We grow greenhouse vegetables and move the harvest to the packing hall by hand. We want a battery tractor that follows the guide wire in our floor and tows six harvest trolleys, and that a driver can also take over.

1. Volume: 60 trains a year, each one tractor and six trolleys. Works cost: at most 24,000 euros a train.
2. Each trolley carries 36 crates of 600 x 400 x 120 mm, 2,200 N in all. It has a light rack above them and one long side open for loading.
3. Supply 24 V, traction power 1.2 kW. Speeds: 3.6 km/h guided, 6 km/h towing with a driver, 10.5 km/h for the tractor alone. The seat bears 1,000 N.
4. The laden train starts, climbs and holds on ramps of 2%, up to 20 m long. Floors are often wet.
5. Every coupling bears a pull of 2,350 N. One person couples standing trolleys without tools.
6. Tractor at most 1.65 m long. Train at most 21 m long, 1.1 m wide and 1.9 m high.
7. Tractor at most 450 kg, for our floor lift. Empty trolley at most 125 kg, since people push it.
8. The train follows bends of 3.5 m radius, half turns included.
9. Uncoupled trolleys also roll along heating pipes of 51 mm diameter at 550 to 600 mm centres, with crowns at least 80 mm above the floor.
10. The wire carries 50 mA at 8 kHz. UHF tags in the floor mark bends and ramps.
11. Guided, the train stops before it touches a person standing in its path. ISO 3691-4 applies.
12. At least 4 hours of guided running on a charge, and recharging overnight from 230 V.
13. The air is damp, 5 to 35 °C.

**Design reasoning**

**What the train asks of its tractor**

1. **Loads.** Tractor 375 kg, six trolleys of 100 kg, six loads of 224 kg and a driver make about 2,400 kg. Rolling drag at 1.5% is 350 N. A 2% ramp adds 2,400 x 9.81 x 0.02 = 470 N, so climbing takes 820 N.

2. **Three wheels, driven at the rear.** Three wheels all stand on an uneven floor without springs, and one steered wheel needs one stem and one motor. Four wheels would add a second steered wheel and its linkage. Driving the front wheel would be compact. But with half the weight on it, and the trolleys pulling back with 670 N on the ramp, it keeps 1,840 - 670 x 200/800 = 1,670 N. At a grip of 0.5 that passes 835 N, which leaves next to nothing for starting. The rear pair gains the same load and passes about 1,000 N. The 450 kg limit leaves at most 75 kg for ballast, so the grip has to come from the layout. Wheelbase is 800 mm and track 760 mm.

3. **Drive.** A 6.1 N m motor (22 N m peak) on a bought 24:1 transaxle gives 132 N m rated and 485 N m peak after the gears' losses. On 410 mm tyres that is 132/0.205 = 644 N and 2,366 N. Level towing needs 350 N. The ramp draws on the overload range for under a minute at 1.5 km/h. A spring brake of 5 N m holds 5 x 24/0.205 = 585 N against 470 N.

4. **Steering.** Turning the standing front tyre under 2,400 N takes about 0.8 x 2,400 x 0.025 = 48 N m. A worm gearmotor and a 15:45 chain give 34 N m rated and 70 N m peak. The worm holds the angle without a brake. The stem runs in two 30206 taper roller bearings.

**Six trolleys round a tight bend**

5. **Fixed wheels in the middle.** Fixed wheels at the tail and castors at the nose are the usual cheap cart. Its wheels would run 2.63 m behind the eye. In a 3.5 m bend the first trolley's radius squared drops from 12.3 to 5.4 m², and the second can't follow at all. So two 250 mm wheels stand at mid-length, with the eye 1,465 mm ahead and the tail pin 1,425 mm behind. The first trolley then runs 0.3 m inside the tractor's path, and each further one only some 18 mm more. Between trolleys the drawbars settle near 50° of swing; 80° is free there. Steered trolley axles would track as well, but need a linkage on 360 trolleys a year.

6. **Castors 5 mm off the floor.** On an even floor the centre wheels carry and guide, and the trolley rocks on to one end's castors. At a sharp foot of a 2% ramp the castors would lift them by 0.02 x 1,160/2 - 5 = 7 mm, so the foot must be rounded over about 3 m. Each centre wheel takes 3,180/2 = 1,590 N. Its 35 mm S355 axle overhangs the lug by 238 mm: 1,590 x 238/4,209 = 90 MPa.

7. **Pipe rollers.** Treads run from 217 to 328 mm off the centre line, which covers both pipe spacings, with at least 2.5 mm of play at the flange on the wider one. The treads' lowest point is 40 mm above the floor, so on 80 mm crowns the wheels hang clear of the floor. Damp and heat lengthen the nylon by about 1.5 mm, so each roller has 2.5 mm of end play.

8. **Coupling.** The trolley's drawbar swings down over a 20 mm pin. Lifted 15°, its eye rises 147 x sin 15° = 38 mm, above the pin's 36 mm, and moves 5 mm lengthwise. A slot of 21 x 28 mm allows that, so both trolleys can stand still. An R-clip holds it. The tractor has a jaw with a drop pin and T-handle.

9. **Crates and rack.** Four stacks of nine stand lengthwise in a 412 mm tray. Two posts on one side carry the rack's arms 247 mm above the crates.

**Stopping 2.4 tonnes on a wet floor**

10. **See first, touch last.** From 4 km/h, with 600 N of motor braking and the drag, the train needs 0.15 x 1.11 + 1.11²/(2 x 0.396) = 1.7 m. A bumper alone would need that much stroke; this one has 27 mm. So a safety laser scanner with a 2.5 m field stops the train, and bumper and safety edge back it up. Tags slow it to 1.5 km/h ahead of bends and ramps.

11. **Limits on steering.** The board caps sideways acceleration at 1.5 m/s² and drawbar swing at 65°.

**Power, wire and damp**

12. **Battery.** Four 6 V, 180 Ah gel blocks hold 4.3 kWh. Guided running takes 350 N x 1 m/s, or about 600 W with losses and controls: 4.3 x 0.8/0.6 = 5.7 h. At 20 A, 144 Ah return in about 7 h plus the final stage.

13. **Antenna.** Four tuned coils, 76 and 152 mm either side of centre, hang under the nose in an acetal housing, which doesn't screen them as metal would.

14. **Cables.** Console looms run down inside the hoop's legs, then through sleeved holes in the cross bars, and enter the cabinet through glands. Battery leads are 25 mm², behind a 200 A fuse on the terminal.

**Making 60 trains without press tools**

The cost aim decides this: no part that we make needs a mould or a hardened press tool of its own; gaskets take only a cheap steel-rule die.
- Plates, covers and cabinets: laser-cut and folded sheet, which asks for constant thickness and straight bends.
- Trolley frames: sawn box section, mitred and welded, then painted.
- Hoop, rim and push bars: bent tube.
- Stem, axles, pins and hubs: turned.
- Rollers: turned from cast nylon. At 1,440 a year we avoid a mould with walls this thick.
- Bought: transaxle, motors, brake, bearings, wheels, castors, scanner, battery, charger and power electronics.

**Order of assembly**

1. Weld the chassis, bore the head tube, paint.
2. Fit bearings, fork and front wheel, then gearmotor and chain.
3. Bolt up transaxle, motor, brake, hubs and hitch.
4. Fit antenna, scanner and bumper, then hoop, pedals and console.
5. Fit battery, cover, lid and seat.
6. Bolt on the stand, rear wheels, cabinet and rear housing. Connect the battery last.
7. Build each trolley, roll it up and couple it.

For service, the seat lid opens 100° over the battery, and cabinet, console and rear housing have screwed covers.

**Check against the brief**

- Volume: processes without press tools suit it; the works hours for 60 trains are still to be worked out. Cost: not costed; a bought drive and parts without costly tools serve it, but a priced parts list must be set against the 24,000 euros before release.
- Crates, rack, open side: met. Tray, 2,200 N: met by calculation, about 36 MPa between bearers, against some 140 MPa at yield. The axle's 90 MPa lies at a weld, so its fatigue must be worked out before release. Seat, 1,000 N: to be tested.
- 24 V, 1.2 kW and speeds: met by gearing; 136 rpm gives 10.5 km/h.
- 2% ramp: met on a dry floor, if its foot is rounded. Below a grip of about 0.4 (820/2,010) the tyres slip, so wet ramps are missed unless surfaced. They need a gritted coating with a wet grip of 0.5; will the buyer lay it?
- Coupling pull: to be tested; with the drawbar ridden up to its clip, the tail pin sees 2,350 x 16/785 = 48 MPa. Coupling by hand: met.
- Sizes: met. Tractor 1,464 mm long; train 18.8 m long, 1,000 mm wide and 1,661 mm high.
- Masses: 375 and 113 kg are estimates, to be weighed. The sums above reckon with trolleys of 100 kg; the difference adds about 3% to their loads.
- Bends: steady ones met, at 13° of steering and about 50° of swing. Half turns aren't shown: leaving one takes 60° or so, close to the cap of 65°, so the swing of all six drawbars must be worked out.
- Pipes: met by calculation, to be tried. Under the rails, 190 mm off centre, a castor that swings outward would reach 293 mm and touch a pipe. So the castors stand 110 mm off centre, on 12 mm plates that span the frame: swung out they reach 110 + 103 = 213 mm, and the pipes begin at 275 - 25.5 - 27.5 = 222 mm. Wire and tags: signal to be tested.
- Stop for a person: 1.7 m on the level, inside the field; to be tested, as is ISO 3691-4, for which each safety function's performance level must also be worked out. In bends, with the antenna on a 3.5 m radius, the hitch runs at 3.35 m and the last trolley reaches in to 2.4 m, where a field 1.4 m wide would reach only to about 2.8 m. So there the scanner's field is set to reach 1.3 m inward, to 3.5 - 1.3 = 2.2 m; shelves near the wire may trip it. It can't see a person who steps in behind it, so that strip must still be kept clear, by a barrier or marked zone yet to be asked of the buyer.
- Running time: 5.7 h calculated for new, warm blocks, to be tested. At 5 °C (about 85% of capacity) and worn to 80% they give 5.7 x 0.85 x 0.8 = 3.9 h, a miss, so they must be changed at 85%. Overnight charge: not shown; the final stage's hours on top of the 7 must fit the buyer's night.
- Damp: sealed bearings, gaskets, zinc and paint; to be tested. Heat: the closed cabinet's warming at 35 °C is to be worked out.

Trade-offs: driven by hand at 6 km/h down 2%, motor braking alone needs about 7 m, beyond the scanner's 4 m, so the driver must use the pedal. On a wet ramp the tyres pass little more, and he must drive slower. So ramp tags hold him to 3 km/h, which stops in 0.15 x 0.83 + 0.83²/(2 x 0.2) = 1.85 m. Off the wire he can miss them: that needs rows of tags across the full width, still to be settled with the buyer, and until then he must keep to 3 km/h himself. The train must be coupled standing straight, because the board reckons drawbar swing from there. Coupled askew, it could pass the cap; the board must first ask for a straight run, and doesn't yet. With a push bar at both ends of each trolley, neighbouring bars would pass within an estimated 2 mm near 80°. That can crush a hand, which needs 100 mm; even at the 60° or so that the drawbars reach on leaving a half turn, the bars would be only some 60 mm apart. So each trolley has a push bar at its tail only, and no holes for one at its nose. The board's cap of 65° leaves an estimated 120 mm between that bar and the next crates. At ankle height the frames' corners still close to some 56 mm, so nobody may stand between coupled trolleys while the train moves. That hazard stays open: it needs longer drawbars, for which the train has 2.2 m to spare, or a guard over the gap.

The ramps' coating, their rounded feet and the wider rows of tags belong to the buyer's floor and aren't in the model. Next:

1. Before release: measure stops and gaps with bend field, ramp speed and swing cap as set, and drive a half turn under that cap.
2. Before release: try the trolley on pipes of both spacings, with its castors turned outward.
3. Before release: price the parts list; work out works hours, axle fatigue, drawbar swing, performance levels and cabinet heat; close the ankle hazard between trolleys; and have the board ask for a straight run after coupling.
4. Alongside: settle the ramp coating, the rounded ramp feet, the wider rows of ramp tags, the barrier or marked zone in bends and the hours for charging with the buyer.

design.py (build123d, millimetres) builds the pieces and their assembly, and ends with product, the parts list, where each made piece names the folder of its shop programs. Its other words: bodies: what moves as one, the first standing still; joins: how the copies of a body hold; joints: a tree, each at 0 in the pose drawn; stops: copies that meet at the end of a range; loops: pins that close a linkage; couples: gears, screws, belts and cables; rolls: how it runs on the floor; springs: their two ends; cables: drawn only; order: each copy with the way it comes from, and how far; show: about six seconds of the product at work; along: threaded on before the wire is fixed; carries: the load of its use; yearly: how many are made in a year; spec: the ratings, loads, sizes and flows of such a product; drives: what moves each axis; tools: tool points with their payload; unit: two parts of one bought reducer or screw. Part 1 of 5:

FILE: design.py
"""Wire-guided greenhouse tow tractor with six harvest trolleys.

The train runs toward -y. The origin lies on the floor under the tractor's rear axle, and +x is the driver's left.
"""
import math

from build123d import *


# ---- Wheels and axes
WHEELBASE = 800
STEER_Y = -WHEELBASE
STEER_LOCK = 60  # degrees each way
REAR_TYRE_D, REAR_TYRE_W, REAR_RIM_D = 410, 100, 203  # 4.00-8 solid tyre
FRONT_TYRE_D, FRONT_TYRE_W, FRONT_RIM_D = 200, 70, 150
AXLE_Z, FRONT_AXLE_Z = REAR_TYRE_D / 2, FRONT_TYRE_D / 2
TRACK = 760

# ---- Limits that guidance board and safety relay are set to
SOLO_KMH, TOW_KMH, BEND_KMH = 10.5, 6, 3
SIDEWAYS = 1.5  # m/s2; with its driver the tractor tips at 3.7
TOW_LOCK, BEND_FROM = 20, 10  # degrees of steering
TOW_SWING, TOW_LOOK_AHEAD = 65, 12000  # degrees that a drawbar may reach within this run; the trolleys' frames meet at 81


def steering_limit(kmh, towing, swing_ahead=0):
    """How far the fork may turn each way at this speed, in degrees; it takes a second at least to get there.

    swing_ahead: the largest angle that a drawbar would reach within TOW_LOOK_AHEAD if the fork went back to straight now.
    """
    if towing and swing_ahead >= TOW_SWING:
        return 0
    level = math.degrees(math.atan2(SIDEWAYS * WHEELBASE / 1000, (kmh / 3.6) ** 2))
    return min(level, STEER_LOCK if not towing else TOW_LOCK if kmh <= BEND_KMH else BEND_FROM)


# ---- Chassis
DECK_TOP, DECK_T, DECK_REAR = 312, 8, -225
DECK_UNDER = DECK_TOP - DECK_T
RIM_D, RIM_WALL, RIM_R, RIM_END = 30, 2, 150, -280
RIM_X, RIM_FRONT, RIM_Z = 325, -1085, DECK_TOP - DECK_T / 2
DECK_HALF, DECK_FRONT = RIM_X - RIM_D / 2, RIM_FRONT + RIM_D / 2
BAR_T, BAR_H = 20, 60  # the flat bars under the deck
BAR_LOW, BAR_Z = DECK_UNDER - BAR_H, DECK_UNDER - BAR_H / 2
SIDE_X, SIDE_FRONT, SIDE_REAR = 260, -1000, 200
CROSS_L = 2 * SIDE_X - BAR_T
HEAD_BAR_Y, CROSS_BAR_Y = STEER_Y - 50, (STEER_Y + 50, -530)
NOSE_BAR_Y, NOSE_BAR_L = -1059, 350
LOOM_X, LOOM_D, LOOM_BORE = 215, 28, 24  # sleeved cable ways through the bars
DECK_WINDOW, DECK_WINDOWS = (150, 220), [(-160, -385), (160, -385)]  # under the battery
REAR_PLATE_T, REAR_PLATE_TOP = 12, 436
AXLE_SEAT = (86, 130, 12)
AXLE_BOLTS = [(x, y) for x in (-28, 28) for y in (-46, 46)]
MAT_T = 4

# ---- Steering, under the deck
FORK_T, FORK_GAP, FORK_W, FORK_TOP = 8, 90, 90, 216
TONGUE_W, TONGUE_L, STUD_D, STUD_L = 20, 145, 16, 36
STUD_X = ((TONGUE_W + STUD_D) / 2 + (STEER_Y - HEAD_BAR_Y) * math.sin(math.radians(STEER_LOCK))) / math.cos(math.radians(STEER_LOCK))
STEM_D, STEM_LAND_D, STEM_FLANGE_D, STEM_FLANGE_T = 30, 40, 70, 8  # 30206 bearings, 40 x 62 x 7 seal
STEM_SHOULDER, STEM_TOP, STEM_THREAD = 28, 88, 9  # above the fork's top; M30 x 1.5 for a DIN 981 KM6 nut
TAB_WASHER_T, TAB_W, TAB_REACH = 1.25, 5, 12.5  # DIN 5406 MB6; its inner tab ends this far from the axis
KEYSLOT_W, KEYSLOT_FLOOR, KEYSLOT_L = 6, 12, 15
TAPER_OD, TAPER_T, TAPER_SPAN = 62, 17.25, 50
HEAD_D, HEAD_LOW, HEAD_BORE, CUP_SEAT = 80, 236, 55, TAPER_OD - 0.04
LOWER_CUP_Z = FORK_TOP + STEM_SHOULDER + TAPER_T
UPPER_CUP_Z = FORK_TOP + STEM_SHOULDER + TAPER_SPAN - TAPER_T
CAP_D, CAP_T, GASKET_T = 124, 4, 1
CAP_Z = DECK_TOP + 0.8 * GASKET_T  # the gasket is squeezed by a fifth
CAP_SCREWS = [(x, y) for x in (-48, 48) for y in (-22, 22)]
SENSOR_SCREWS = [(0, -14), (0, 14)]
SPROCKET_SCREWS = [(x, y) for x in (-20, 20) for y in (-20, 20)]
CHAIN_PITCH, CHAIN_ROLLER, CHAIN_LINKS, SPROCKET_T = 9.525, 6.35, 68, 5.3  # 06B-1
SMALL_TEETH, LARGE_TEETH = 15, 45
CHAIN_Z = FORK_TOP + STEM_FLANGE_T + SPROCKET_T / 2
CHAIN_CENTRES = 174.9
GEARMOTOR_Y = STEER_Y + CHAIN_CENTRES
GEARMOTOR_SCREWS = [(x, y) for x in (-30, 30) for y in (-30, 30)]
STEER_BRACKET_T, STEER_BRACKET_X = 6, 100
CROWN_R = 78  # the crown covers the large sprocket from below
CHAIN_GUARD_X, CHAIN_GUARD_H, CHAIN_GUARD_Y, CHAIN_GUARD_FLOOR = CROWN_R + 6, 40, (STEER_Y - 20, -510), STEER_Y + 36
FRONT_AXLE_D, FRONT_AXLE_THREAD = 20, 26  # 6204 bearings; M16
SLIP = 0.01  # off the radius, so that stem and axles slide through their bearings
MAGNET_D, MAGNET_SINK, HOLDER_D, HOLDER_L = 6, 3, 18, 10  # an aluminium holder keeps the magnet's field out of the steel stem

# ---- Rear drive
MOTOR_X, MOTOR_Y, MOTOR_Z, MOTOR_L = 130, 95, 400, 190
COUNTER_RISE = 63  # the countershaft above the axle
BEVEL_RATIO, HELICAL_RATIO = 4.8, 5
MOTOR_BOLTS = [(x, y) for x in (-68, 68) for y in (-68, 68)]
BRAKE_L, BRAKE_PCD = 57.4, 112
ENCODER_SCREWS = [(-33, 0), (33, 0)]
HUB_X, HUB_L, HUB_D, HUB_BORE = 330, 52, 56, 25
HUB_FLANGE_D, HUB_FLANGE = 140, (32, 46)
WHEEL_PCD, WHEEL_BOLTS = 112, 5
KEY_W, KEY_H, KEY_L, KEY_TOP = 8, 7, 40, 15.8  # DIN 6885

# ---- Hitch
HITCH_Y, DRAWBAR_Z, PIN_D = 305, 200, 20
EYE_D, EYE_L = 21, 28  # the eye is a slot, so that it swings on and off a pin
HITCH_PLATE = (170, 120, 12)
CHEEK_T, CHEEK_W, JAW_GAP = 10, 80, 30
DRAWBAR_T = 8
JAW_LOW = DRAWBAR_Z - DRAWBAR_T / 2
HITCH_Z = JAW_LOW + JAW_GAP / 2
HITCH_BOLTS = [(x, z) for x in (-64, 64) for z in (-38, 38)]
HITCH_PIN_L, CLIP_DROP, CLIP_HOLE = 68, CHEEK_T + 2.5, 4.5  # the clip lies under the upper cheek
TOW_SWITCH_D, TOW_SWITCH_PITCH, TOW_SWITCH_L = 12, 1, 40  # M12 x 1, IEC 60947-5-2
TOW_SWITCH_AHEAD, TOW_SWITCH_SINK = 22, 0.5  # in the lower cheek, where the drawbar's eye covers it at every swing
HANDLE_D, HANDLE_L, HANDLE_RISE = 10, 100, 70
HAND_ROOM = (150, 130, 80)  # wide, high and deep, in the rear housing over the pin

# ---- Hoop and console
HOOP_D, HOOP_WALL, HOOP_R, HOOP_X = 42, 2.5, 130, 215
KNEE_Y, KNEE_Z = -1072, 480
HOOP_LEAN, HOOP_L = 18.5, 945
FOOT_LEAN, FOOT_L = 16, 172
HOOP_UP = Vector(0, math.sin(math.radians(HOOP_LEAN)), math.cos(math.radians(HOOP_LEAN)))
HOOP_BACK = Vector(0, HOOP_UP.Z, -HOOP_UP.Y)
FOOT_DOWN = Vector(0, math.sin(math.radians(FOOT_LEAN)), -math.cos(math.radians(FOOT_LEAN)))
FOOT_T = 10
FOOT_Y = KNEE_Y + (KNEE_Z - DECK_TOP - FOOT_T / 2) * math.tan(math.radians(FOOT_LEAN))
FOOT_BOLTS = [(-46, 20), (-46, 68), (0, 68)]  # behind the nose plate's lip, so that a socket comes straight down
NOSE_PLATE_T, NOSE_PLATE_DOWN, NOSE_PLATE_UP, NOSE_PLATE_LIP = 3, 97, 70, 28
HORN_X, HORN_DOWN, HORN_LEAD_X, HORN_LEAD_DOWN = 0, 50, 160, 22  # the horn hangs between the driver's toes
SHEET, SHEET_R = 2, 2  # all covers
LIP, LIP_SCREW, LIP_NUT_D, LIP_NUT_HEAD = 24, 12, 6, 1  # flanges of the battery cover's back, with M4 rivet nuts
DOOR_PLAY, DOOR_EDGE = 1, 7  # round each inset door, and from its edge to its screws
LEDGE_W, LEDGE_T, LEDGE_BOSS = 10, 4, 6  # the frame that a door is screwed to; it stands on the bottom wall, 1 mm under size, and is welded all round
FOAM_T, FOAM_GAP = 3, 2  # closed-cell gaskets, free and squeezed
CONSOLE_W, CONSOLE_H, CONSOLE_UP = 468, 200, 715
CONSOLE_THIN, CONSOLE_THICK = 40, 104
CONSOLE_SLOPE = math.degrees(math.atan2(CONSOLE_THICK - CONSOLE_THIN, CONSOLE_H))
CONSOLE_SCREWS = [(x, y) for x in (-HOOP_X, HOOP_X) for y in (-75, 55)]
CONSOLE_LOOMS = [(s * HOOP_X, -10) for s in (-1, 1)]
CONSOLE_DOOR = (CONSOLE_W - 2 * (SHEET + DOOR_PLAY), 202)
CONSOLE_FRAME, CONSOLE_FRAME_DROP = (CONSOLE_W - 2 * SHEET - 1, 204), 2.1
PANEL_HOLE = 22.3  # IEC 60947 panel hole
BUSH_HOLE, RIVET_NUT_D = 13, 9  # for cable bushes, and M6 rivet nuts
SWITCH_X = {"stop": 70, "key": 150, "mode": 0, "direction": -70, "horn": -150}
SWITCH_Z = CONSOLE_THICK / 2
HANDWHEEL_X, GAUGE_X, RESET_X = 0, -140, 140
PEDAL_X, PEDAL_Y, PEDAL_TRAVEL = (-90, 90), -950, 15  # accelerator and brake
PEDAL_BASE = (100, 150)
PEDAL_SCREWS = [(-41, 0), (41, 0)]
PEDAL_LEAD_Y = PEDAL_Y - 90
PEDAL_LEADS, HORN_LEAD = [(x, PEDAL_LEAD_Y) for x in PEDAL_X], (125, -1036)

# ---- Bumper and antenna
BUMPER_T, BUMPER_X, BUMPER_FRONT, BUMPER_R, BUMPER_END = 4, 330, -1100, 151, -410
BUMPER_LOW, BUMPER_H = 208, 80
RUBBER_T, RUBBER_H, RUBBER_END = 22, 52, -480
GUIDE_X, GUIDE_Z, GUIDE_D, GUIDE_L, GUIDE_LEAD = 150, 266, 16, 270, (1, 3)  # the lead-in passes bushes, collar and spring
BUSH_D, COLLAR_D, COLLAR_L = 18, 28, 12
BUMPER_TRAVEL = NOSE_BAR_Y - BAR_T / 2 - BUMPER_FRONT - BUMPER_T
SPRING_D, SPRING_WIRE, SPRING_COILS, SPRING_FREE = 24, 2.5, 30, 210
SPRING_Y = NOSE_BAR_Y + BAR_T / 2 + COLLAR_L
SPRING_FITTED = HEAD_BAR_Y - BAR_T / 2 - SPRING_Y
TRIP_X, TRIP_SCREWS = 116, (-9, 9)  # bumper switches
SIDE_STUD_L, SIDE_STUD_Y = 52, (-800, -450)  # they back the bumper's arms against a knock from the side
EDGE_BOX, EDGE_BOX_Y, EDGE_BOX_Z = (80, 42, 16), -458, 231  # inside each arm; the safety edge's tails end in it
EDGE_SCREWS = [(-24, -13), (24, -13)]
EDGE_TAIL_D, EDGE_TAIL_Y, EDGE_TAIL_Z = 6, -490, 244
ANTENNA = (380, 60, 30)
ANTENNA_POCKET, ANTENNA_LEDGE = (344, 32, 20), 5  # the gasket lies on a ledge round the pocket, and the rim outside it seats on the bracket
ANTENNA_Y, ANTENNA_TOP = -1054, 185
ANTENNA_SCREW_PITCH, ANTENNA_THREAD, BOARD_THREAD = 72, 12, 6.5
ANTENNA_SCREWS = [((k - 2.5) * ANTENNA_SCREW_PITCH, y) for y in (-25, 25) for k in range(6)]
ANTENNA_BRACKET_T, ANTENNA_BRACKET_R, ANTENNA_LEAD_X, ANTENNA_LEAD_Z = 3, 4, 40, 228
LEAD_GLAND_HOLE = 12.2  # M12 x 1.5
ANTENNA_BOARD, ANTENNA_BOARD_SCREWS = (336, 28), [(-114, 0), (-48, 0), (114, 0)]
COIL_X, BOARD_SPACER_L = (-152, -76, 76, 152), 3
ANTENNA_WEB = ANTENNA[1] / 2 + 10
HANGER_W, HANGER_FLANGE, HANGER_TAPER = 150, 34, (20, 55)  # the bracket's web narrows between these heights, to pass the bumper's guides
HANGER_SCREWS = [(x, ANTENNA_WEB + 22) for x in (-55, 55)]
SCANNER, SCANNER_HEAD = (60, 60, 86), 40  # it hangs head down behind the antenna and scans under it, 145 above the floor
SCANNER_TOP, SCANNER_SCREW_X, SCANNER_SCREW_DROP = 210, (-20, 20), 7
BOARD_T = 1.6
READER_AT, READER_SCREWS = (0, -380), [(-36, 0), (36, 0)]

# ---- Battery bay and seat
BAY_Y, COVER_W, COVER_L, COVER_TOP = -435, 620, 420, 706
COVER_LOW, COVER_CUT, COVER_R = 324, 408, 3
TRAY_T, TRAY_H, TRAY_PLAY = 3, 104, 2  # the cover passes the tray with this play at front and sides
TRAY_Y, TRAY_NUT_HEAD = BAY_Y + TRAY_PLAY, 1.5
COVER_SCREWS, COVER_SCREW_Z = (-150, 150), 380
BACK_LOW, BACK_SCREW_Z = DECK_TOP + TRAY_H + 1, (460, 660)
BLOCK = (246, 192, 255)  # 6 V, 180 Ah
BLOCK_GAP, NEST = 4, (500, 391)  # room for cases that are 2 mm over size, or swell
BLOCKS = [(x * (BLOCK[0] + BLOCK_GAP) / 2, y * (BLOCK[1] + BLOCK_GAP) / 2) for x, y in ((-1, 1), (-1, -1), (1, -1), (1, 1))]
POST_X, POST_D, POST_H = 85, 18, 20  # the terminals, from the block's middle
FUSE_D, FUSE_H = 34, 48  # on the battery's positive end
BAY_FLOOR = DECK_TOP + TRAY_T
STOP, STOP_ARM, STOP_X = (44, 404, 8), 44, 272  # a stop wraps each end of the battery
STOP_BOLTS, TIE_X, TIE_L = [(8, -120), (8, 120)], 270, 280
CLAMP = (580, 30, 12)
PLUG_AT, PLUG_SCREWS, BAY_LEAD = (20, 640), (-14, 14), (-176, 630)  # x, z on the cover's back
BAY_VENT, BAY_VENTS = (220, 8), [(x, z) for x in (-130, 130) for z in (440, 680)]  # 34 cm2 in and out for the charging gas
LID_T, LID_SKIRT, LID_OPEN = 3, 20, 100
LID_TOP = COVER_TOP + LID_T
HINGE_Y, HINGE_R, HINGE_T, HINGE_PIN = (-125, 125), 8, 5, 8
HINGE_X, HINGE_Z = -COVER_W / 2 - HINGE_R, LID_TOP + HINGE_R
HINGE_SCREWS = [(40, -22), (40, 22)]  # from the pin, along it
STRAP_W, STRAP_L, STRAP_T, STRAP_TOP = 66, 250, 6, 694  # stiffens the wall behind each hinge
STRUT_L, STRUT_STROKE, STRUT_ROD, STRUT_TUBE, STRUT_BODY = 385, 150, 8, 18, 192  # gas spring 8/18
STRUT_BALL, STRUT_RISE, STRUT_SOCKET, STRUT_END, STRUT_THREAD = 10, 11, 16, 20, 12.5
# Lid and seat need 32 N m when shut. The gas spring gives 30, carries them from 25 degrees on, and holds them on the hinges' stops.
STRUT_DROP, STRUT_REACH = 75, 300  # its lower ball under the hinge pin, and its upper ball out from it
STRUT_LUG_W, STRUT_LUG_L, STRUT_LUG_T = 50, 20, 5
LOCK_X, LOCK_Z = 270, 621
KEEPER_W, KEEPER_T, KEEPER_X, KEEPER_Y = 24, 3, 234, -609
SEAT_W, SEAT_T = 410, 14
SEAT_BOLTS = [(x, y) for x in (-130, 130) for y in (-95, 110)]
SEAT_ROWS = [(-180, 16, 4), (-160, 29, 5), (-120, 33, 8), (-45, 29, 13), (55, 24, 20), (125, 31, 28), (167, 63, 31), (181, 121, 26), (187, 241, 22), (195, 371, 17), (203, 487, 12)]  # y, z, dish
SEAT_SLOT, SEAT_EYE = (180, 58, 134), (64, 46, 433)  # width, height, z

# ---- Cabinet and rear housing
CABINET, CABINET_Y, CABINET_LOW = (520, 444, 108), -212, 690
CABINET_Z = CABINET_LOW + CABINET[1] / 2
CABINET_DOOR = (CABINET[0] - 2 * (SHEET + DOOR_PLAY), CABINET[1] - 2 * (SHEET + DOOR_PLAY))
CABINET_FRAME, CABINET_FRAME_DROP = (CABINET[0] - 2 * SHEET - 1, CABINET[1] - 2 * SHEET - 1), 0.5
STAND_T, STAND_W, STAND_LOW = 5, 100, 250
STAND_Y = CABINET_Y + CABINET[2] / 2
STAND_BOLTS, CABINET_BOLT_X = (-35, 35), 230
CLEAT, CLEAT_BOLTS = (44, 84, 6), (-30, 30)  # spreads two bolts' pull over a thin wall
GLAND_X, GLAND_HOLE, GLAND_PASS = (-176, -88, 0, 88, 176), 32.2, 46  # M32 x 1.5
PLATE = (484, 370, 8)  # the mounting plate and all on it
PLATE_RISE = 16
PLATE_SCREWS = [(x, y) for x in (-230, 230) for y in (-175, 175)]
MODULES = {  # place on the plate, size, screw size and screws
    "Inverter": ((-110, -40), (190, 150, 56), 6, [(x, y) for x in (-85, 85) for y in (-62, 62)]),
    "Contactor": ((55, -75), (90, 56, 70), 6, [(-37, 0), (37, 0)]),
    "Main fuse": ((165, -75), (104, 56, 30), 6, [(-44, 0), (44, 0)]),
    "Steering amplifier": ((65, 15), (116, 64, 30), 4, [(-52, 0), (52, 0)]),
    "Safety relay": ((185, 15), (80, 64, 60), 4, [(-34, 0), (34, 0)]),
    "Converter": ((160, 125), (104, 64, 32), 4, [(-46, 0), (46, 0)]),
    "Radio": ((-160, 125), (104, 64, 26), 4, [(-46, 0), (46, 0)]),
}
EAR_T = 6
AERIAL_D, AERIAL_H, AERIAL_STUD, AERIAL_STUD_L = 50, 16, 12, 12  # on the cabinet's roof, behind the backrest
AERIAL_AT, RADIO_SOCKET, RADIO_SOCKET_L = (-60, CABINET[1] / 2, 62), (32, 22), 10
BOARD, BOARD_AT, STANDOFF_H = (150, 90), (0, 128), 10
BOARD_PLUGS = {"pedal": (54, -37), "steering angle": (33, -37), "console": (4, -37), "antenna": (-27, -37), "tag reader": (-48, -37), "horn": (-64, -24),
               "supply": (64, 26), "safety": (66, 0), "amplifier": (66, -24), "inverter": (-66, -2), "radio": (-66, 20)}
BOARD_SCREWS = [(x * (BOARD[0] / 2 - 5), y * (BOARD[1] / 2 - 5)) for x in (-1, 1) for y in (-1, 1)]
HOUSING, HOUSING_LOW = (360, 355, 115), 330
HOUSING_Y, HOUSING_Z = SIDE_REAR + REAR_PLATE_T, HOUSING_LOW + HOUSING[1] / 2
HOUSING_CLEATS = [(-154, 388), (154, 388)]
HOUSING_BOLTS = [(x, z + v) for x, z in HOUSING_CLEATS for v in CLEAT_BOLTS]
HOUSING_DOOR = (HOUSING[0] - 2 * (SHEET + DOOR_PLAY), HOUSING[1] - 2 * (SHEET + DOOR_PLAY))
HOUSING_SCREWS = [(x, s * (HOUSING_DOOR[1] / 2 - DOOR_EDGE)) for s in (-1, 1) for x in (-105, 105)]
HOUSING_LEAD, EARTH_AT, INLET_D = (130, -35), (125, 120), 44
CHARGER, CHARGER_AT = (200, 170, 76), (-20, 50)
CHARGER_SCREWS = [(x, y) for x in (-85, 85) for y in (-70, 70)]
VENTS = [(0, y) for y in range(100, 150, 20)]  # the sealed charger's cooling air comes in over the hitch and leaves here

# ---- Trolleys
TROLLEYS, TROLLEY_Y, TROLLEY_PITCH = 6, 1770, 2890
FRAME_L, FRAME_W, FRAME_LOW = 2560, 420, 167
RAIL = (40, 80, 2)  # box section: wide, high, wall
RAIL_X, END_Y, RAIL_Z, FRAME_TOP = (FRAME_W - RAIL[0]) / 2, (FRAME_L - RAIL[0]) / 2, FRAME_LOW + RAIL[1] / 2, FRAME_LOW + RAIL[1]
BEARER, BEARER_Y, TRAY_SCREW_X = (40, 60, 2), (-1180, -690, 0, 690, 1180), 140
LOAD_TRAY = (412, 2490, 35)
LOAD_TRAY_R = 4  # the long folds are made in a wide die; the crates stand on the flat between them
LOAD_Z = FRAME_TOP + BEARER[1]
CENTRE_WHEEL_D, CENTRE_WHEEL_W, CENTRE_HUB, CENTRE_WHEEL_X = 250, 60, 68, 422
CENTRE_AXLE_D, CENTRE_JOURNAL, CENTRE_AXLE_L = 35, 25, 1000
CENTRE_Z, LUG_T = CENTRE_WHEEL_D / 2, 8
WASHER_X, WASHER_T = CENTRE_WHEEL_X + CENTRE_HUB + 0.5, 4
CLIP_X, CLIP_GROOVE = WASHER_X + WASHER_T, (23.9, 1.3)  # DIN 471
CASTOR_X, CASTOR_Y, CASTOR_D, CASTOR_H, CASTOR_TRAIL = 110, 1160, 125, 150, 40  # swung outward, the castors still clear the heating pipes
CASTOR_LIFT = 5  # the fixed centre wheels stand this much lower, so that they always carry and guide; the trolley rocks on to one end's castors
CASTOR_TOP = CASTOR_H + CASTOR_LIFT
END_PLATE = (430, 150, FRAME_LOW - CASTOR_TOP)
END_PLATE_Y = FRAME_L / 2 - END_PLATE[1] / 2 - 5  # set back, to clear the next trolley in the tightest turn
ROLLER_Y, ROLLER_Z, GUARD_X, GUARD = 950, 90, 396, (170, 182, 6)
PIPE_D, PIPE_GAUGE, FLANGE_PLAY = 51, 600, 2.5  # heating pipe rail, at its widest; the treads also span 550
ROLLER_D, ROLLER_FLANGE_D, ROLLER_L, ROLLER_BORE, ROLLER_SEAT = 100, 146, 180, 40, 46.92  # an 88504 bearing is pressed into each end
# Damp and 25 K open the seat by up to 0.5. An ISO 3601 O-ring 47 x 3 round each outer ring is then still squeezed 15%, and keeps it from creeping
CREEP_RING, CREEP_GROOVE_D, CREEP_GROOVE_W = (47, 3), 51.6, 4
ROLLER_AXLE_D, ROLLER_JOURNAL = 25, 20
ROLLER_GAP, WIDE_RING = 2, 17.75  # only the bearings' wide inner rings meet shoulder and guard
ROLLER_FLOAT = 2.5  # end play on the journal; damp and 25 K push the bearings 1.5 apart at most
ROLLER_X = GUARD_X - ROLLER_GAP - ROLLER_L
ROLLER_TREAD = (PIPE_GAUGE + PIPE_D) / 2 + FLANGE_PLAY - ROLLER_X
SOCKET, SOCKET_L, SOCKET_Y, SOCKET_SCREW_Z = (35, 35, 4), 167, 770, 290
POST, RACK_Z, RACK_D, RACK_ARM_L, RACK_RAILS = (25, 25, 3), 1648, 20, 150, (30, 125)
GUSSET, GUSSET_T = 60, 4
POST_AT_X = FRAME_W / 2 + SOCKET[2] + POST[0] / 2
PUSH_D, PUSH_WALL, PUSH_X, PUSH_R, PUSH_KNEE, PUSH_L, PUSH_LEAN = 22, 3, 160, 60, 500, 225, 14
PUSH_HOLE, PUSH_SLOT_L = PUSH_D + 0.5, 26  # one leg stands in a hole; the other in a slot, which takes up the bent bar's scatter in width
HINGE_BRACKET_T, HINGE_BRACKET_GAP, HINGE_BRACKET_H, HINGE_OUT = 5, 132, 60, 38
HINGE_TUBE_D, HINGE_TUBE_WALL, SLEEVE_D, SLEEVE_WALL, EYE_R = 22, 2.5, 16, 1.5, 28
EYE_Y = HITCH_Y - TROLLEY_Y
DRAW_HINGE_Y, TAIL_PIN_Y = -FRAME_L / 2 - HINGE_OUT, EYE_Y + TROLLEY_PITCH
TAIL_PIN_L, TAIL_CLIP_RISE = 44, 30  # a clip over the eye keeps the train together
TAIL_PAD = (160, 70, 6)  # leads the pull into the frame end's top and bottom walls
TAIL_Y = FRAME_L / 2 + TAIL_PAD[2]
CRATE, CRATES_HIGH, STACKS, STACK_PITCH = (400, 600, 120), 9, 4, 625

CLEAR = {3: 3.4, 4: 4.5, 5: 5.5, 6: 6.6, 8: 9, 10: 11, 12: 13.5}
PITCH = {3: 0.5, 4: 0.7, 5: 0.8, 6: 1, 8: 1.25, 10: 1.5, 12: 1.75, 16: 2, 20: 2.5}
UP = (Align.CENTER, Align.CENTER, Align.MIN)
X, Y, Z = Vector(1, 0, 0), Vector(0, 1, 0), Vector(0, 0, 1)
CUT = Mode.SUBTRACT
SIDES = (1, -1)


# ======== Features that many pieces share
def facing(point, way, across=None):
    """A place at point whose z looks along way."""
    return Location(Plane(point, x_dir=across, z_dir=way))


def block(xs, ys, zs, mode=Mode.ADD):
    with Locations((min(xs), min(ys), min(zs))):
        Box(abs(xs[1] - xs[0]), abs(ys[1] - ys[0]), abs(zs[1] - zs[0]), align=Align.MIN, mode=mode)


def rod(d, start, end, mode=Mode.ADD):
    way = Vector(end) - Vector(start)
    with Locations(facing(start, way)):
        Cylinder(d / 2, way.length, align=UP, mode=mode)


def disc(d, z0, z1, mode=Mode.ADD):
    rod(d, (0, 0, z0), (0, 0, z1), mode)


def holes(d, points, way, depth):
    with Locations(*[facing(p, way) for p in points]):
        Cylinder(d / 2, depth, align=UP, mode=CUT)


def blind_threads(d, points, way, depth):
    """Tapped to depth, and drilled three pitches deeper."""
    core, deep = d - PITCH[d], depth + 3 * PITCH[d]
    holes(d, points, way, depth)
    holes(core, points, way, deep)
    with Locations(*[facing(Vector(p) + way * deep, way) for p in points]):
        Cone(core / 2, 0, 0.3 * core, align=UP, mode=CUT)


def half_section(points):
    with BuildSketch(Plane.XZ) as sketch:
        Polygon(*points, align=None)
    return sketch.sketch


def hexagon(across, z):
    with BuildSketch(Plane.XY.offset(z)) as sketch:
        RegularPolygon(across / 2, 6, major_radius=False)
    return sketch.sketch


def fold(plane, points, t, r):
    """The section of a sheet t thick whose middle runs through points, bent at the inside radius r."""
    with BuildSketch(plane) as sketch:
        with BuildLine():
            FilletPolyline(*points, radius=r + t / 2)
        trace(line_width=t)
    return sketch.sketch


def channel(width, length, leg, t, r):
    """A sheet on z = 0 with a flange folded up at each end of its width."""
    x = (width - t) / 2
    extrude(fold(Plane.XZ, [(-x, leg), (-x, t / 2), (x, t / 2), (x, leg)], t, r), amount=length / 2, both=True)


def pan(width, length, sides, front, back, t, r):
    """A sheet on z = 0 with four walls folded up; they meet corner to corner, and a painted pan is welded there."""
    x, y, bend, gap = width / 2, length / 2, r + t, t + 0.2
    channel(width, length - 2 * bend, sides, t, r)
    extrude(fold(Plane.YZ, [(t / 2 - y, front), (t / 2 - y, t / 2), (y - t / 2, t / 2), (y - t / 2, back)], t, r), amount=x - bend, both=True)
    for s, high in zip(SIDES, (back, front)):
        block((s * x, s * (x - t)), (gap - y, y - gap), (bend, sides))
        block((gap - x, x - gap), (s * y, s * (y - t)), (bend, high))


def box_section(size, length):
    """A box section along x."""
    wide, high, wall = size
    with BuildSketch(Plane.YZ) as sketch:
        RectangleRounded(wide, high, 1.5 * wall)
        RectangleRounded(wide - 2 * wall, high - 2 * wall, 0.5 * wall, mode=CUT)
    extrude(sketch.sketch, amount=length / 2, both=True)


def bent_tube(points, d, wall, r):
    with BuildLine() as path:
        FilletPolyline(*points, radius=r)
    with BuildSketch(Plane(points[0], z_dir=Vector(points[1]) - Vector(points[0]))) as ring:
        Circle(d / 2)
        Circle(d / 2 - wall, mode=CUT)
    sweep(ring.sketch, path.line)


def ring(outer, bore, length):
    with BuildPart() as part:
        disc(outer, 0, length)
        disc(bore, 0, length, CUT)
    return part.part


def taper_with_eye(base, length, r):
    """A plate that narrows from its base on y = 0 to a round end about y = length."""
    lean = math.atan2(base / 2, length) - math.asin(r / math.hypot(base / 2, length))
    x, y = r * math.cos(lean), length + r * math.sin(lean)
    with BuildSketch() as sketch:
        with BuildLine():
            Polyline((-x, y), (-base / 2, 0), (base / 2, 0), (x, y))
            ThreePointArc((x, y), (0, length + r), (-x, y))
        make_face()
    return sketch.sketch


def nose_outline(inset, rear):
    with BuildSketch() as sketch:
        with Locations((0, DECK_FRONT + inset - STEER_Y)):
            Rectangle(2 * (DECK_HALF - inset), rear - DECK_FRONT - inset, align=(Align.CENTER, Align.MIN))
        fillet(sketch.vertices().group_by(Axis.Y)[0], RIM_R - RIM_D / 2 - inset)
    return sketch.sketch


def on_deck(points, at=(0, 0)):
    """Points of the plan, about at, as the deck has them: from the steering axis."""
    return [(at[0] + x, at[1] + y - STEER_Y, 0) for x, y in points]


def circle_of(d, count, start=90):
    return [(d / 2 * math.cos(math.radians(start + k * 360 / count)), d / 2 * math.sin(math.radians(start + k * 360 / count))) for k in range(count)]


def at_z(points, z):
    return [(x, y, z) for x, y in points]


# ======== Chassis
FEET = [(s * HOOP_X, FOOT_Y) for s in SIDES]
ALL_FOOT_BOLTS = [(s * (HOOP_X + x), FOOT_Y + y) for s in SIDES for x, y in FOOT_BOLTS]
ALL_STOP_BOLTS = [(s * (STOP_X + x), y) for s in SIDES for x, y in STOP_BOLTS]


def make_deck():
    with BuildPart() as deck:
        extrude(nose_outline(0, DECK_REAR), amount=DECK_T)
        disc(HEAD_D + 0.3, 0, DECK_T, CUT)
        holes(HOOP_D + 6, on_deck(FEET), Z, DECK_T)
        with BuildSketch():
            with Locations(*on_deck(DECK_WINDOWS)):
                RectangleRounded(*DECK_WINDOW, 20)
        extrude(amount=DECK_T, mode=CUT)
        holes(BUSH_HOLE, on_deck([*PEDAL_LEADS, HORN_LEAD]), Z, DECK_T)
        holes(8, on_deck(ALL_FOOT_BOLTS) + on_deck(ALL_STOP_BOLTS, (0, TRAY_Y)), Z, DECK_T)
        holes(6, [p for x in PEDAL_X for p in on_deck(PEDAL_SCREWS, (x, PEDAL_Y))] + on_deck(HANGER_SCREWS, (0, ANTENNA_Y)), Z, DECK_T)
        holes(5, at_z(CAP_SCREWS, 0), Z, DECK_T)
        holes(4, on_deck(READER_SCREWS, READER_AT), Z, DECK_T)
    return deck.part


RIM_PATH = [(RIM_X, RIM_END - RIM_FRONT, 0), (RIM_X, 0, 0), (-RIM_X, 0, 0), (-RIM_X, RIM_END - RIM_FRONT, 0)]


def make_rim():
    with BuildPart() as rim:
        bent_tube(RIM_PATH, RIM_D, RIM_WALL, RIM_R)
    return rim.part


def make_side_bar():
    with BuildPart() as bar:
        block((SIDE_FRONT, SIDE_REAR), (-BAR_T / 2, BAR_T / 2), (-BAR_H / 2, BAR_H / 2))
        holes(8, [(STAND_Y + y, -BAR_T / 2, 0) for y in STAND_BOLTS], Y, BAR_T)
    return bar.part


def make_cross_bar():
    with BuildPart() as bar:
        Box(CROSS_L, BAR_T, BAR_H)
        holes(LOOM_D, [(s * LOOM_X, -BAR_T / 2, 0) for s in SIDES], Y, BAR_T)
        blind_threads(8, [(s * STEER_BRACKET_X, 0, -BAR_H / 2) for s in SIDES], Z, 18)
    return bar.part


def make_head_bar():
    with BuildPart() as bar:
        Box(CROSS_L, BAR_T, BAR_H)
        holes(LOOM_D, [(s * LOOM_X, -BAR_T / 2, 0) for s in SIDES], Y, BAR_T)
        holes(BUSH_D, [(s * GUIDE_X, -BAR_T / 2, GUIDE_Z - BAR_Z) for s in SIDES], Y, BAR_T)
    return bar.part


def make_nose_bar():
    with BuildPart() as bar:
        Box(NOSE_BAR_L, BAR_T, BAR_H)
        holes(BUSH_D, [(s * GUIDE_X, -BAR_T / 2, GUIDE_Z - BAR_Z) for s in SIDES], Y, BAR_T)
        holes(4, [(s * TRIP_X + x, -BAR_T / 2, GUIDE_Z - BAR_Z) for s in SIDES for x in TRIP_SCREWS], Y, BAR_T)
    return bar.part


HEAD_LEAD_D, HEAD_LEAD_Z = 6, 299  # the angle sensor's lead leaves here


def make_head_tube():
    with BuildPart() as tube:
        low, high, top, r, bore = LOWER_CUP_Z - HEAD_LOW, UPPER_CUP_Z - HEAD_LOW, DECK_TOP - HEAD_LOW, HEAD_D / 2, CUP_SEAT / 2
        revolve(half_section([(bore + 1, 0), (r - 1, 0), (r, 1), (r, top), (bore + 1, top), (bore, top - 1), (bore, high), (HEAD_BORE / 2, high), (HEAD_BORE / 2, low), (bore, low), (bore, 1)]), Axis.Z)
        holes(HEAD_LEAD_D, [(-r, 0, HEAD_LEAD_Z - HEAD_LOW)], X, r - bore + 1)
    return tube.part


def make_stop_stud():
    with BuildPart() as stud:
        disc(STUD_D, 0, STUD_L)
    return stud.part


def make_side_stud():
    with BuildPart() as stud:
        disc(STUD_D, 0, SIDE_STUD_L)
    return stud.part


def make_axle_seat():
    with BuildPart() as seat:
        with BuildSketch():
            RectangleRounded(*AXLE_SEAT[:2], 8)
        extrude(amount=AXLE_SEAT[2])
        holes(10, at_z(AXLE_BOLTS, 0), Z, AXLE_SEAT[2])
    return seat.part


def make_rear_plate():
    with BuildPart() as plate:
        with BuildSketch():
            half = [(110, 140), (SIDE_X + BAR_T / 2 + 8, BAR_LOW - 10), (SIDE_X + BAR_T / 2 + 8, DECK_UNDER + 8), (HOUSING[0] / 2 - 4, HOUSING_LOW), (HOUSING[0] / 2 - 4, REAR_PLATE_TOP)]
            Polygon(*[(x, z - HITCH_Z) for x, z in half + [(-x, z) for x, z in half[::-1]]], align=None)
            fillet(vertices(), 8)
            with Locations((0, HOUSING_CLEATS[0][1] - 10 - HITCH_Z)):
                RectangleRounded(250, 76, 20, mode=CUT)
        extrude(amount=REAR_PLATE_T)
        holes(12, at_z(HITCH_BOLTS, 0), Z, REAR_PLATE_T)
        holes(8, [(x, z - HITCH_Z, 0) for x, z in HOUSING_BOLTS], Z, REAR_PLATE_T)
    return plate.part


def make_mat():
    with BuildPart() as mat:
        with BuildSketch():
            add(nose_outline(2, BAY_Y - COVER_L / 2))
            Circle(CAP_D / 2 + 1, mode=CUT)
            with Locations(*on_deck([(x, PEDAL_Y - 12) for x in PEDAL_X])):
                RectangleRounded(PEDAL_BASE[0] + 2, PEDAL_BASE[1] + 26, 3, mode=CUT)
            with Locations(*on_deck([(s * (HOOP_X + 36), FOOT_Y - 14) for s in SIDES])):
                RectangleRounded(200, 200, 10, mode=CUT)
        extrude(amount=MAT_T)
    return mat.part


# ======== Steering
def make_fork_crown():
    with BuildPart() as crown:
        with BuildSketch(Plane.XY.offset(-FORK_T)):
            Circle(CROWN_R)
            Rectangle(TONGUE_W, TONGUE_L, align=(Align.CENTER, Align.MAX))
            fillet(vertices().filter_by_position(Axis.Y, -TONGUE_L - 1, -CROWN_R / 2), 5)
            Circle(STEM_D / 2 + 0.15, mode=CUT)
        extrude(amount=FORK_T)
    return crown.part


def make_fork_leg():
    top = FORK_TOP - FORK_T - FRONT_AXLE_Z
    with BuildPart() as leg:
        extrude(taper_with_eye(FORK_W, top, 26), amount=FORK_T)
        holes(FRONT_AXLE_D + 0.2, [(0, top, 0)], Z, FORK_T)
    return leg.part


STEM_PROFILE = [(STEM_D / 2 - 1, -FORK_T), (STEM_D / 2, 1 - FORK_T), (STEM_D / 2, 0), (STEM_FLANGE_D / 2, 0), (STEM_FLANGE_D / 2, STEM_FLANGE_T), (STEM_LAND_D / 2, STEM_FLANGE_T),
                (STEM_LAND_D / 2, STEM_SHOULDER - 1), (STEM_LAND_D / 2 - 0.5, STEM_SHOULDER), (STEM_D / 2 - SLIP, STEM_SHOULDER), (STEM_D / 2 - SLIP, STEM_TOP - 1.2), (STEM_D / 2 - 1.2, STEM_TOP)]
STEM_RELIEF = (27.6, STEM_TOP - STEM_THREAD - 4, STEM_TOP - STEM_THREAD - 1)


def make_stem():
    with BuildPart() as stem:
        revolve(half_section([(0, -FORK_T), *STEM_PROFILE, (0, STEM_TOP)]), Axis.Z)
        d, low, high = STEM_RELIEF
        revolve(half_section([(d / 2, low), (STEM_D, low), (STEM_D, high), (d / 2, high)]), Axis.Z, mode=CUT)
        disc(HOLDER_D, STEM_TOP - HOLDER_L, STEM_TOP, CUT)
        with BuildSketch(Plane.XZ.offset(-KEYSLOT_FLOOR)):
            with Locations((0, STEM_TOP)):
                SlotOverall(2 * KEYSLOT_L, KEYSLOT_W, rotation=90)
        extrude(amount=-STEM_D, mode=CUT)
        holes(6, at_z(SPROCKET_SCREWS, 0), Z, STEM_FLANGE_T)
    return stem.part


HOLDER_R = HOLDER_D / 2 - 0.05  # room for the glue


def make_magnet_holder():
    with BuildPart() as holder:
        disc(2 * HOLDER_R, -HOLDER_L, 0)
        disc(MAGNET_D + 0.1, -MAGNET_SINK, 0, CUT)
    return holder.part


AXLE_GRIP = FORK_GAP + 2 * FORK_T
FRONT_AXLE_HEAD = (30, 8, 24)  # across, high, over the flats
FRONT_AXLE_PROFILE = [(FRONT_AXLE_HEAD[0] / 2, -FRONT_AXLE_HEAD[1]), (FRONT_AXLE_HEAD[0] / 2, 0), (FRONT_AXLE_D / 2 - SLIP, 0), (FRONT_AXLE_D / 2 - SLIP, AXLE_GRIP - 3), (FRONT_AXLE_D / 2 - 0.5, AXLE_GRIP - 2),
                      (8, AXLE_GRIP - 2), (8, AXLE_GRIP + FRONT_AXLE_THREAD - 1.5), (6.5, AXLE_GRIP + FRONT_AXLE_THREAD)]
FRONT_AXLE_RELIEF, CENTRE_HOLE = (13, AXLE_GRIP - 2, AXLE_GRIP + 2), 2.5


def make_front_axle():
    with BuildPart() as axle:
        tip = AXLE_GRIP + FRONT_AXLE_THREAD
        revolve(half_section([(0, -FRONT_AXLE_HEAD[1]), *FRONT_AXLE_PROFILE, (CENTRE_HOLE * math.tan(math.radians(30)), tip), (0, tip - CENTRE_HOLE)]), Axis.Z)
        d, low, high = FRONT_AXLE_RELIEF
        revolve(half_section([(d / 2, low), (FRONT_AXLE_D, low), (FRONT_AXLE_D, high), (d / 2, high)]), Axis.Z, mode=CUT)
        for s in SIDES:
            block((-20, 20), (s * FRONT_AXLE_HEAD[2] / 2, s * 20), (-FRONT_AXLE_HEAD[1], 0), CUT)
    return axle.part


SPACER_D, SPACER_BORE, BALL_RACE_W = 27, 20.4, 14
INNER_SPACER_L, OUTER_SPACER_L = FRONT_TYRE_W - 2 * BALL_RACE_W, (FORK_GAP - FRONT_TYRE_W) / 2


def make_inner_spacer():
    return ring(SPACER_D, SPACER_BORE, INNER_SPACER_L)


def make_outer_spacer():
    return ring(SPACER_D, SPACER_BORE, OUTER_SPACER_L)


BRACKET_BOLTS = [(s * STEER_BRACKET_X, y - GEARMOTOR_Y) for s in SIDES for y in CROSS_BAR_Y]


def make_steering_bracket():
    front, rear = CROSS_BAR_Y[0] - GEARMOTOR_Y, CROSS_BAR_Y[1] - GEARMOTOR_Y
    with BuildPart() as bracket:
        with BuildSketch():
            x = STEER_BRACKET_X
            half = [(x - 50, front + 40), (x - 16, front - 18), (x + 16, front - 18), (x + 16, front + 30), (x - 30, 0), (x + 16, rear - 30), (x + 16, rear + 18), (x - 16, rear + 18), (x - 50, rear - 25)]
            Polygon(*half, *[(-u, v) for u, v in half[::-1]], align=None)
            fillet(vertices(), 6)
            Circle(15.2, mode=CUT)
            with Locations(*BRACKET_BOLTS):
                SlotCenterToCenter(6, CLEAR[8], rotation=90, mode=CUT)  # to tension the chain
        extrude(amount=STEER_BRACKET_T)
        holes(CLEAR[6], at_z(GEARMOTOR_SCREWS, 0), Z, STEER_BRACKET_T)
    return bracket.part


def make_chain_guard():
    t, (front, rear) = SHEET, [y - GEARMOTOR_Y for y in CHAIN_GUARD_Y]
    half = [(STEER_BRACKET_X + 16, -t / 2), (CHAIN_GUARD_X - t / 2, -t / 2), (CHAIN_GUARD_X - t / 2, t / 2 - CHAIN_GUARD_H)]
    with BuildPart() as guard:
        extrude(fold(Plane.XZ.offset(-front), half + [(-x, z) for x, z in half[::-1]], t, SHEET_R), amount=rear - front, dir=Y)
        block((-CHAIN_GUARD_X, CHAIN_GUARD_X), (front, CHAIN_GUARD_FLOOR - GEARMOTOR_Y), (-CHAIN_GUARD_H, 10 - CHAIN_GUARD_H), CUT)
        holes(2 * CHAIN_GUARD_X, [(0, -CHAIN_CENTRES, -CHAIN_GUARD_H)], Z, t)  # the fork turns here
        holes(CLEAR[8], at_z(BRACKET_BOLTS, 0), -Z, t)
    return guard.part


def make_cap_gasket():
    with BuildPart() as gasket:
        disc(CAP_D, 0, GASKET_T)
        holes(5, at_z(CAP_SCREWS, 0), Z, GASKET_T)
        holes(4, at_z(SENSOR_SCREWS, 0), Z, GASKET_T)
    return gasket.part


def make_head_cap():
    with BuildPart() as cap:
        disc(CAP_D, 0, CAP_T)
        holes(CLEAR[5], at_z(CAP_SCREWS, 0), Z, CAP_T)
        holes(CLEAR[4], at_z(SENSOR_SCREWS, 0), Z, CAP_T)
    return cap.part


# ======== Rear hubs and hitch
HUB_PROFILE = [(HUB_D / 2 - 1, 0), (HUB_D / 2, 1), (HUB_D / 2, HUB_FLANGE[0]), (HUB_FLANGE_D / 2, HUB_FLANGE[0]), (HUB_FLANGE_D / 2, HUB_FLANGE[1]), (HUB_D / 2, HUB_FLANGE[1]), (HUB_D / 2, HUB_L - 1), (HUB_D / 2 - 1, HUB_L)]


def make_hub():
    with BuildPart() as hub:
        revolve(half_section([(HUB_BORE / 2, 0.5), (HUB_BORE / 2 + 0.5, 0), *HUB_PROFILE, (HUB_BORE / 2, HUB_L)]), Axis.Z)
        block((0, KEY_TOP), (-KEY_W / 2, KEY_W / 2), (0, HUB_L), CUT)
        holes(12, at_z(circle_of(WHEEL_PCD, WHEEL_BOLTS), 0), Z, HUB_L)
    return hub.part


def make_hitch_plate():
    with BuildPart() as plate:
        with BuildSketch():
            RectangleRounded(*HITCH_PLATE[:2], 12)
        extrude(amount=HITCH_PLATE[2])
        holes(CLEAR[12], at_z(HITCH_BOLTS, 0), Z, HITCH_PLATE[2])
    return plate.part


CHEEK_Y = SIDE_REAR + REAR_PLATE_T + HITCH_PLATE[2]


def make_hitch_cheek():
    with BuildPart() as cheek:
        extrude(taper_with_eye(CHEEK_W, HITCH_Y - CHEEK_Y, 32), amount=CHEEK_T)
        holes(PIN_D + 0.5, [(0, HITCH_Y - CHEEK_Y, 0)], Z, CHEEK_T)
    return cheek.part


def make_switch_cheek():
    with BuildPart() as cheek:
        add(make_hitch_cheek())
        holes(TOW_SWITCH_D, [(0, HITCH_Y - TOW_SWITCH_AHEAD - CHEEK_Y, 0)], Z, CHEEK_T)
    return cheek.part


HITCH_PIN_TOP = HANDLE_RISE + HANDLE_D
HITCH_PIN_PROFILE = [(PIN_D / 2 - 3, -HITCH_PIN_L), (PIN_D / 2, 6 - HITCH_PIN_L), (PIN_D / 2, 0), (15, 0), (15, 6), (PIN_D / 2, 11), (PIN_D / 2, HITCH_PIN_TOP - 1), (PIN_D / 2 - 1, HITCH_PIN_TOP)]

def make_hitch_pin():
    with BuildPart() as pin:
        revolve(half_section([(0, -HITCH_PIN_L), *HITCH_PIN_PROFILE, (0, HITCH_PIN_TOP)]), Axis.Z)
        holes(CLIP_HOLE, [(-PIN_D, 0, -CLIP_DROP)], X, 2 * PIN_D)
        holes(HANDLE_D, [(-PIN_D, 0, HANDLE_RISE)], X, 2 * PIN_D)
    return pin.part


# ======== Hoop and console; their origin is the knee, or the middle of the console's front
HOOP_PATH = [X * HOOP_X + FOOT_DOWN * FOOT_L, X * HOOP_X, X * HOOP_X + HOOP_UP * HOOP_L, X * -HOOP_X + HOOP_UP * HOOP_L, X * -HOOP_X, X * -HOOP_X + FOOT_DOWN * FOOT_L]
ON_HOOP = facing(HOOP_UP * CONSOLE_UP + HOOP_BACK * (HOOP_D / 2), HOOP_BACK, -X)
ON_SLOPE = Pos(0, 0, (CONSOLE_THIN + CONSOLE_THICK) / 2) * Rot(CONSOLE_SLOPE, 0, 0) * Rot(0, 180, 0)


def make_hoop():
    with BuildPart() as hoop:
        bent_tube(HOOP_PATH, HOOP_D, HOOP_WALL, HOOP_R)
        holes(RIVET_NUT_D, [(ON_HOOP * Pos(x, y)).position for x, y in CONSOLE_SCREWS], -HOOP_BACK, HOOP_D / 3)
        holes(BUSH_HOLE, [(ON_HOOP * Pos(x, y)).position for x, y in CONSOLE_LOOMS], -HOOP_BACK, HOOP_D / 3)
    return hoop.part


def make_hoop_foot():
    with BuildPart() as foot:
        with BuildSketch():
            Polygon((-62, -14), (-20, -33), (31, -33), (31, 84), (-62, 84), align=None)
            fillet(vertices().group_by(Axis.Y)[0].sort_by(Axis.X)[-1], 30)
            fillet(vertices().group_by(Axis.Y)[-1] + vertices().group_by(Axis.X)[0].sort_by(Axis.Y)[:1], 12)
            SlotCenterToCenter(4.4, HOOP_D + 0.4, rotation=90, mode=CUT)
        extrude(amount=FOOT_T / 2, both=True)
        holes(CLEAR[8], at_z(FOOT_BOLTS, -FOOT_T / 2), Z, FOOT_T)
    return foot.part


NOSE_BACK = Vector(0, -FOOT_DOWN.Z, FOOT_DOWN.Y)


def make_nose_plate():
    low, high = FOOT_DOWN * NOSE_PLATE_DOWN, HOOP_UP * NOSE_PLATE_UP
    lip = high + HOOP_BACK * NOSE_PLATE_LIP
    with BuildPart() as plate:
        extrude(fold(Plane.YZ, [(low.Y, low.Z), (0, 0), (high.Y, high.Z), (lip.Y, lip.Z)], NOSE_PLATE_T, NOSE_PLATE_T), amount=HOOP_X - HOOP_D / 2, both=True)
        holes(CLEAR[6], [X * HORN_X + FOOT_DOWN * HORN_DOWN - NOSE_BACK * 5], NOSE_BACK, 10)
        holes(BUSH_HOLE, [X * HORN_LEAD_X + FOOT_DOWN * HORN_LEAD_DOWN - NOSE_BACK * 5], NOSE_BACK, 10)
    return plate.part


def round_door(size, xs, ys):
    """The screws of a door: at xs along its top and bottom, and at ys up its sides."""
    x, y = [side / 2 - DOOR_EDGE for side in size]
    return [(u, s * y) for s in SIDES for u in xs] + [(s * x, v) for s in SIDES for v in ys]


def door_plate(size, screws):
    with BuildSketch() as sketch:
        RectangleRounded(*size, 2)
        with Locations(*screws):
            Circle(CLEAR[4] / 2, mode=CUT)
    extrude(sketch.sketch, amount=SHEET)


def border(size, screws, hole, t, drop=0):
    """A narrow frame with a boss round each screw."""
    with BuildPart() as frame:
        with BuildSketch():
            with Locations((0, -drop)):
                RectangleRounded(*size, 2)
                RectangleRounded(size[0] - 2 * LEDGE_W, size[1] - 2 * LEDGE_W, 4, mode=CUT)
                outline = Rectangle(*size, mode=Mode.PRIVATE)
            with Locations(*screws):
                Circle(LEDGE_BOSS)
            add(outline, mode=Mode.INTERSECT)
        extrude(amount=t)
        holes(hole, at_z(screws, 0), Z, t)
    return frame.part


CONSOLE_BACK_SCREWS = round_door(CONSOLE_DOOR, (-150, 0, 150), (0,))


def make_console_shell():
    with BuildPart() as shell:
        pan(CONSOLE_W, CONSOLE_H, CONSOLE_THICK, CONSOLE_THIN, CONSOLE_THICK, SHEET, SHEET_R)
        with Locations(ON_SLOPE):
            for s in SIDES:
                block((s * (CONSOLE_W / 2 - SHEET), s * CONSOLE_W), (-CONSOLE_H, CONSOLE_H), (-CONSOLE_H, 0), CUT)
        holes(CLEAR[6], at_z(CONSOLE_SCREWS, 0), Z, SHEET)
        holes(BUSH_HOLE, at_z(CONSOLE_LOOMS, 0), Z, SHEET)
        holes(PANEL_HOLE, [(0, 0, 0)], Z, SHEET)
        holes(PANEL_HOLE, [(x, CONSOLE_H / 2, SWITCH_Z) for x in SWITCH_X.values()], -Y, SHEET)
    return shell.part


def make_console_frame():
    return border(CONSOLE_FRAME, CONSOLE_BACK_SCREWS, 4, LEDGE_T, CONSOLE_FRAME_DROP)


def make_console_gasket():
    return border(CONSOLE_DOOR, CONSOLE_BACK_SCREWS, CLEAR[4], FOAM_T)


def make_console_back():
    with BuildPart() as back:
        door_plate(CONSOLE_DOOR, CONSOLE_BACK_SCREWS)
        holes(PANEL_HOLE, [(x, 0, 0) for x in (HANDWHEEL_X, GAUGE_X, RESET_X)], Z, SHEET)
    return back.part


# ======== Bumper and antenna
def bumper_line(out, end):
    """The plan of the bumper, out from the middle of its strip."""
    x, y = BUMPER_X - BUMPER_T / 2 + out, BUMPER_T / 2 - out
    return [(x, end - BUMPER_FRONT), (x, y), (-x, y), (-x, end - BUMPER_FRONT)]


def make_bumper_strip():
    with BuildPart() as strip:
        extrude(fold(Plane.XY, bumper_line(0, BUMPER_END), BUMPER_T, BUMPER_R), amount=BUMPER_H, dir=Z)
        holes(CLEAR[8], [(s * GUIDE_X, 0, GUIDE_Z - BUMPER_LOW) for s in SIDES], Y, BUMPER_T)
        holes(CLEAR[5], [(-BUMPER_X, EDGE_BOX_Y + y - BUMPER_FRONT, EDGE_BOX_Z + z - BUMPER_LOW) for y, z in EDGE_SCREWS], X, 2 * BUMPER_X)
        holes(EDGE_TAIL_D, [(-BUMPER_X, EDGE_TAIL_Y - BUMPER_FRONT, EDGE_TAIL_Z - BUMPER_LOW)], X, 2 * BUMPER_X)
    return strip.part


GUIDE_TIP = [(GUIDE_D / 2, GUIDE_L - GUIDE_LEAD[1]), (GUIDE_D / 2 - GUIDE_LEAD[0], GUIDE_L)]


def make_guide_rod():
    with BuildPart() as guide:
        revolve(half_section([(0, 0), (GUIDE_D / 2, 0), *GUIDE_TIP, (0, GUIDE_L)]), Axis.Z)
        blind_threads(8, [(0, 0, 0)], Z, 16)
    return guide.part


def make_bumper_spring():
    return ring(SPRING_D, SPRING_D - 2 * SPRING_WIRE, SPRING_FITTED)


def make_antenna_bracket():
    t, rise, web, half = ANTENNA_BRACKET_T, DECK_UNDER - ANTENNA_TOP, ANTENNA_WEB, ANTENNA[0] / 2
    with BuildPart() as bracket:
        extrude(fold(Plane.YZ, [(web + HANGER_FLANGE, rise - t / 2), (web, rise - t / 2), (web, t / 2), (-ANTENNA[1] / 2, t / 2)], t, ANTENNA_BRACKET_R), amount=half, both=True)
        with BuildSketch(Plane.XZ):
            Polygon((half, HANGER_TAPER[0]), (half, rise), (HANGER_W / 2, rise), (HANGER_W / 2, HANGER_TAPER[1]), align=None)
            mirror(about=Plane.YZ)
        extrude(amount=web + HANGER_FLANGE, both=True, mode=CUT)
        holes(CLEAR[6], at_z(HANGER_SCREWS, rise), -Z, t)
        holes(CLEAR[4], at_z(ANTENNA_SCREWS, 0), Z, t)
        holes(LEAD_GLAND_HOLE, [(ANTENNA_LEAD_X, 0, 0)], Z, t)
        holes(BUSH_HOLE, [(ANTENNA_LEAD_X, web - t / 2, ANTENNA_LEAD_Z - ANTENNA_TOP)], Y, t)
        holes(CLEAR[4], [(x, web - t / 2, SCANNER_TOP - SCANNER_SCREW_DROP - ANTENNA_TOP) for x in SCANNER_SCREW_X], Y, t)
    return bracket.part


POCKET_R = 7


def pocket_outline(out, mode=Mode.ADD):
    RectangleRounded(ANTENNA_POCKET[0] + 2 * out, ANTENNA_POCKET[1] + 2 * out, POCKET_R + out, mode=mode)


def make_antenna_housing():
    with BuildPart() as housing:
        block((-ANTENNA[0] / 2, ANTENNA[0] / 2), (-ANTENNA[1] / 2, ANTENNA[1] / 2), (-ANTENNA[2], 0))
        for out, deep in ((0, ANTENNA_POCKET[2]), (ANTENNA_LEDGE, FOAM_GAP)):
            with BuildSketch():
                pocket_outline(out)
            extrude(amount=-deep, mode=CUT)
        blind_threads(4, at_z(ANTENNA_SCREWS, 0), -Z, ANTENNA_THREAD)
        blind_threads(3, at_z(ANTENNA_BOARD_SCREWS, -ANTENNA_POCKET[2]), -Z, BOARD_THREAD)
    return housing.part


def make_antenna_gasket():
    with BuildPart() as gasket:
        with BuildSketch():
            pocket_outline(ANTENNA_LEDGE - 0.3)
            pocket_outline(0, CUT)
        extrude(amount=FOAM_T)
    return gasket.part


def bare_board(size, screws):
    with BuildPart() as board:
        with BuildSketch():
            RectangleRounded(*size, 4)
        extrude(amount=BOARD_T)
        holes(3.2, at_z(screws, 0), Z, BOARD_T)
    return board.part


def make_antenna_board():
    return bare_board(ANTENNA_BOARD, ANTENNA_BOARD_SCREWS)


def make_guidance_board():
    return bare_board(BOARD, BOARD_SCREWS)


# ======== Battery bay; heights are from the deck
TRAY_W, TRAY_L = COVER_W - 2 * (SHEET + TRAY_PLAY), COVER_L - 2 * SHEET
BACK_H = COVER_TOP - BACK_LOW
BACK_Z = BACK_LOW + BACK_H / 2
ON_BACK = facing((0, BAY_Y + COVER_L / 2, BACK_Z), -Y, X)
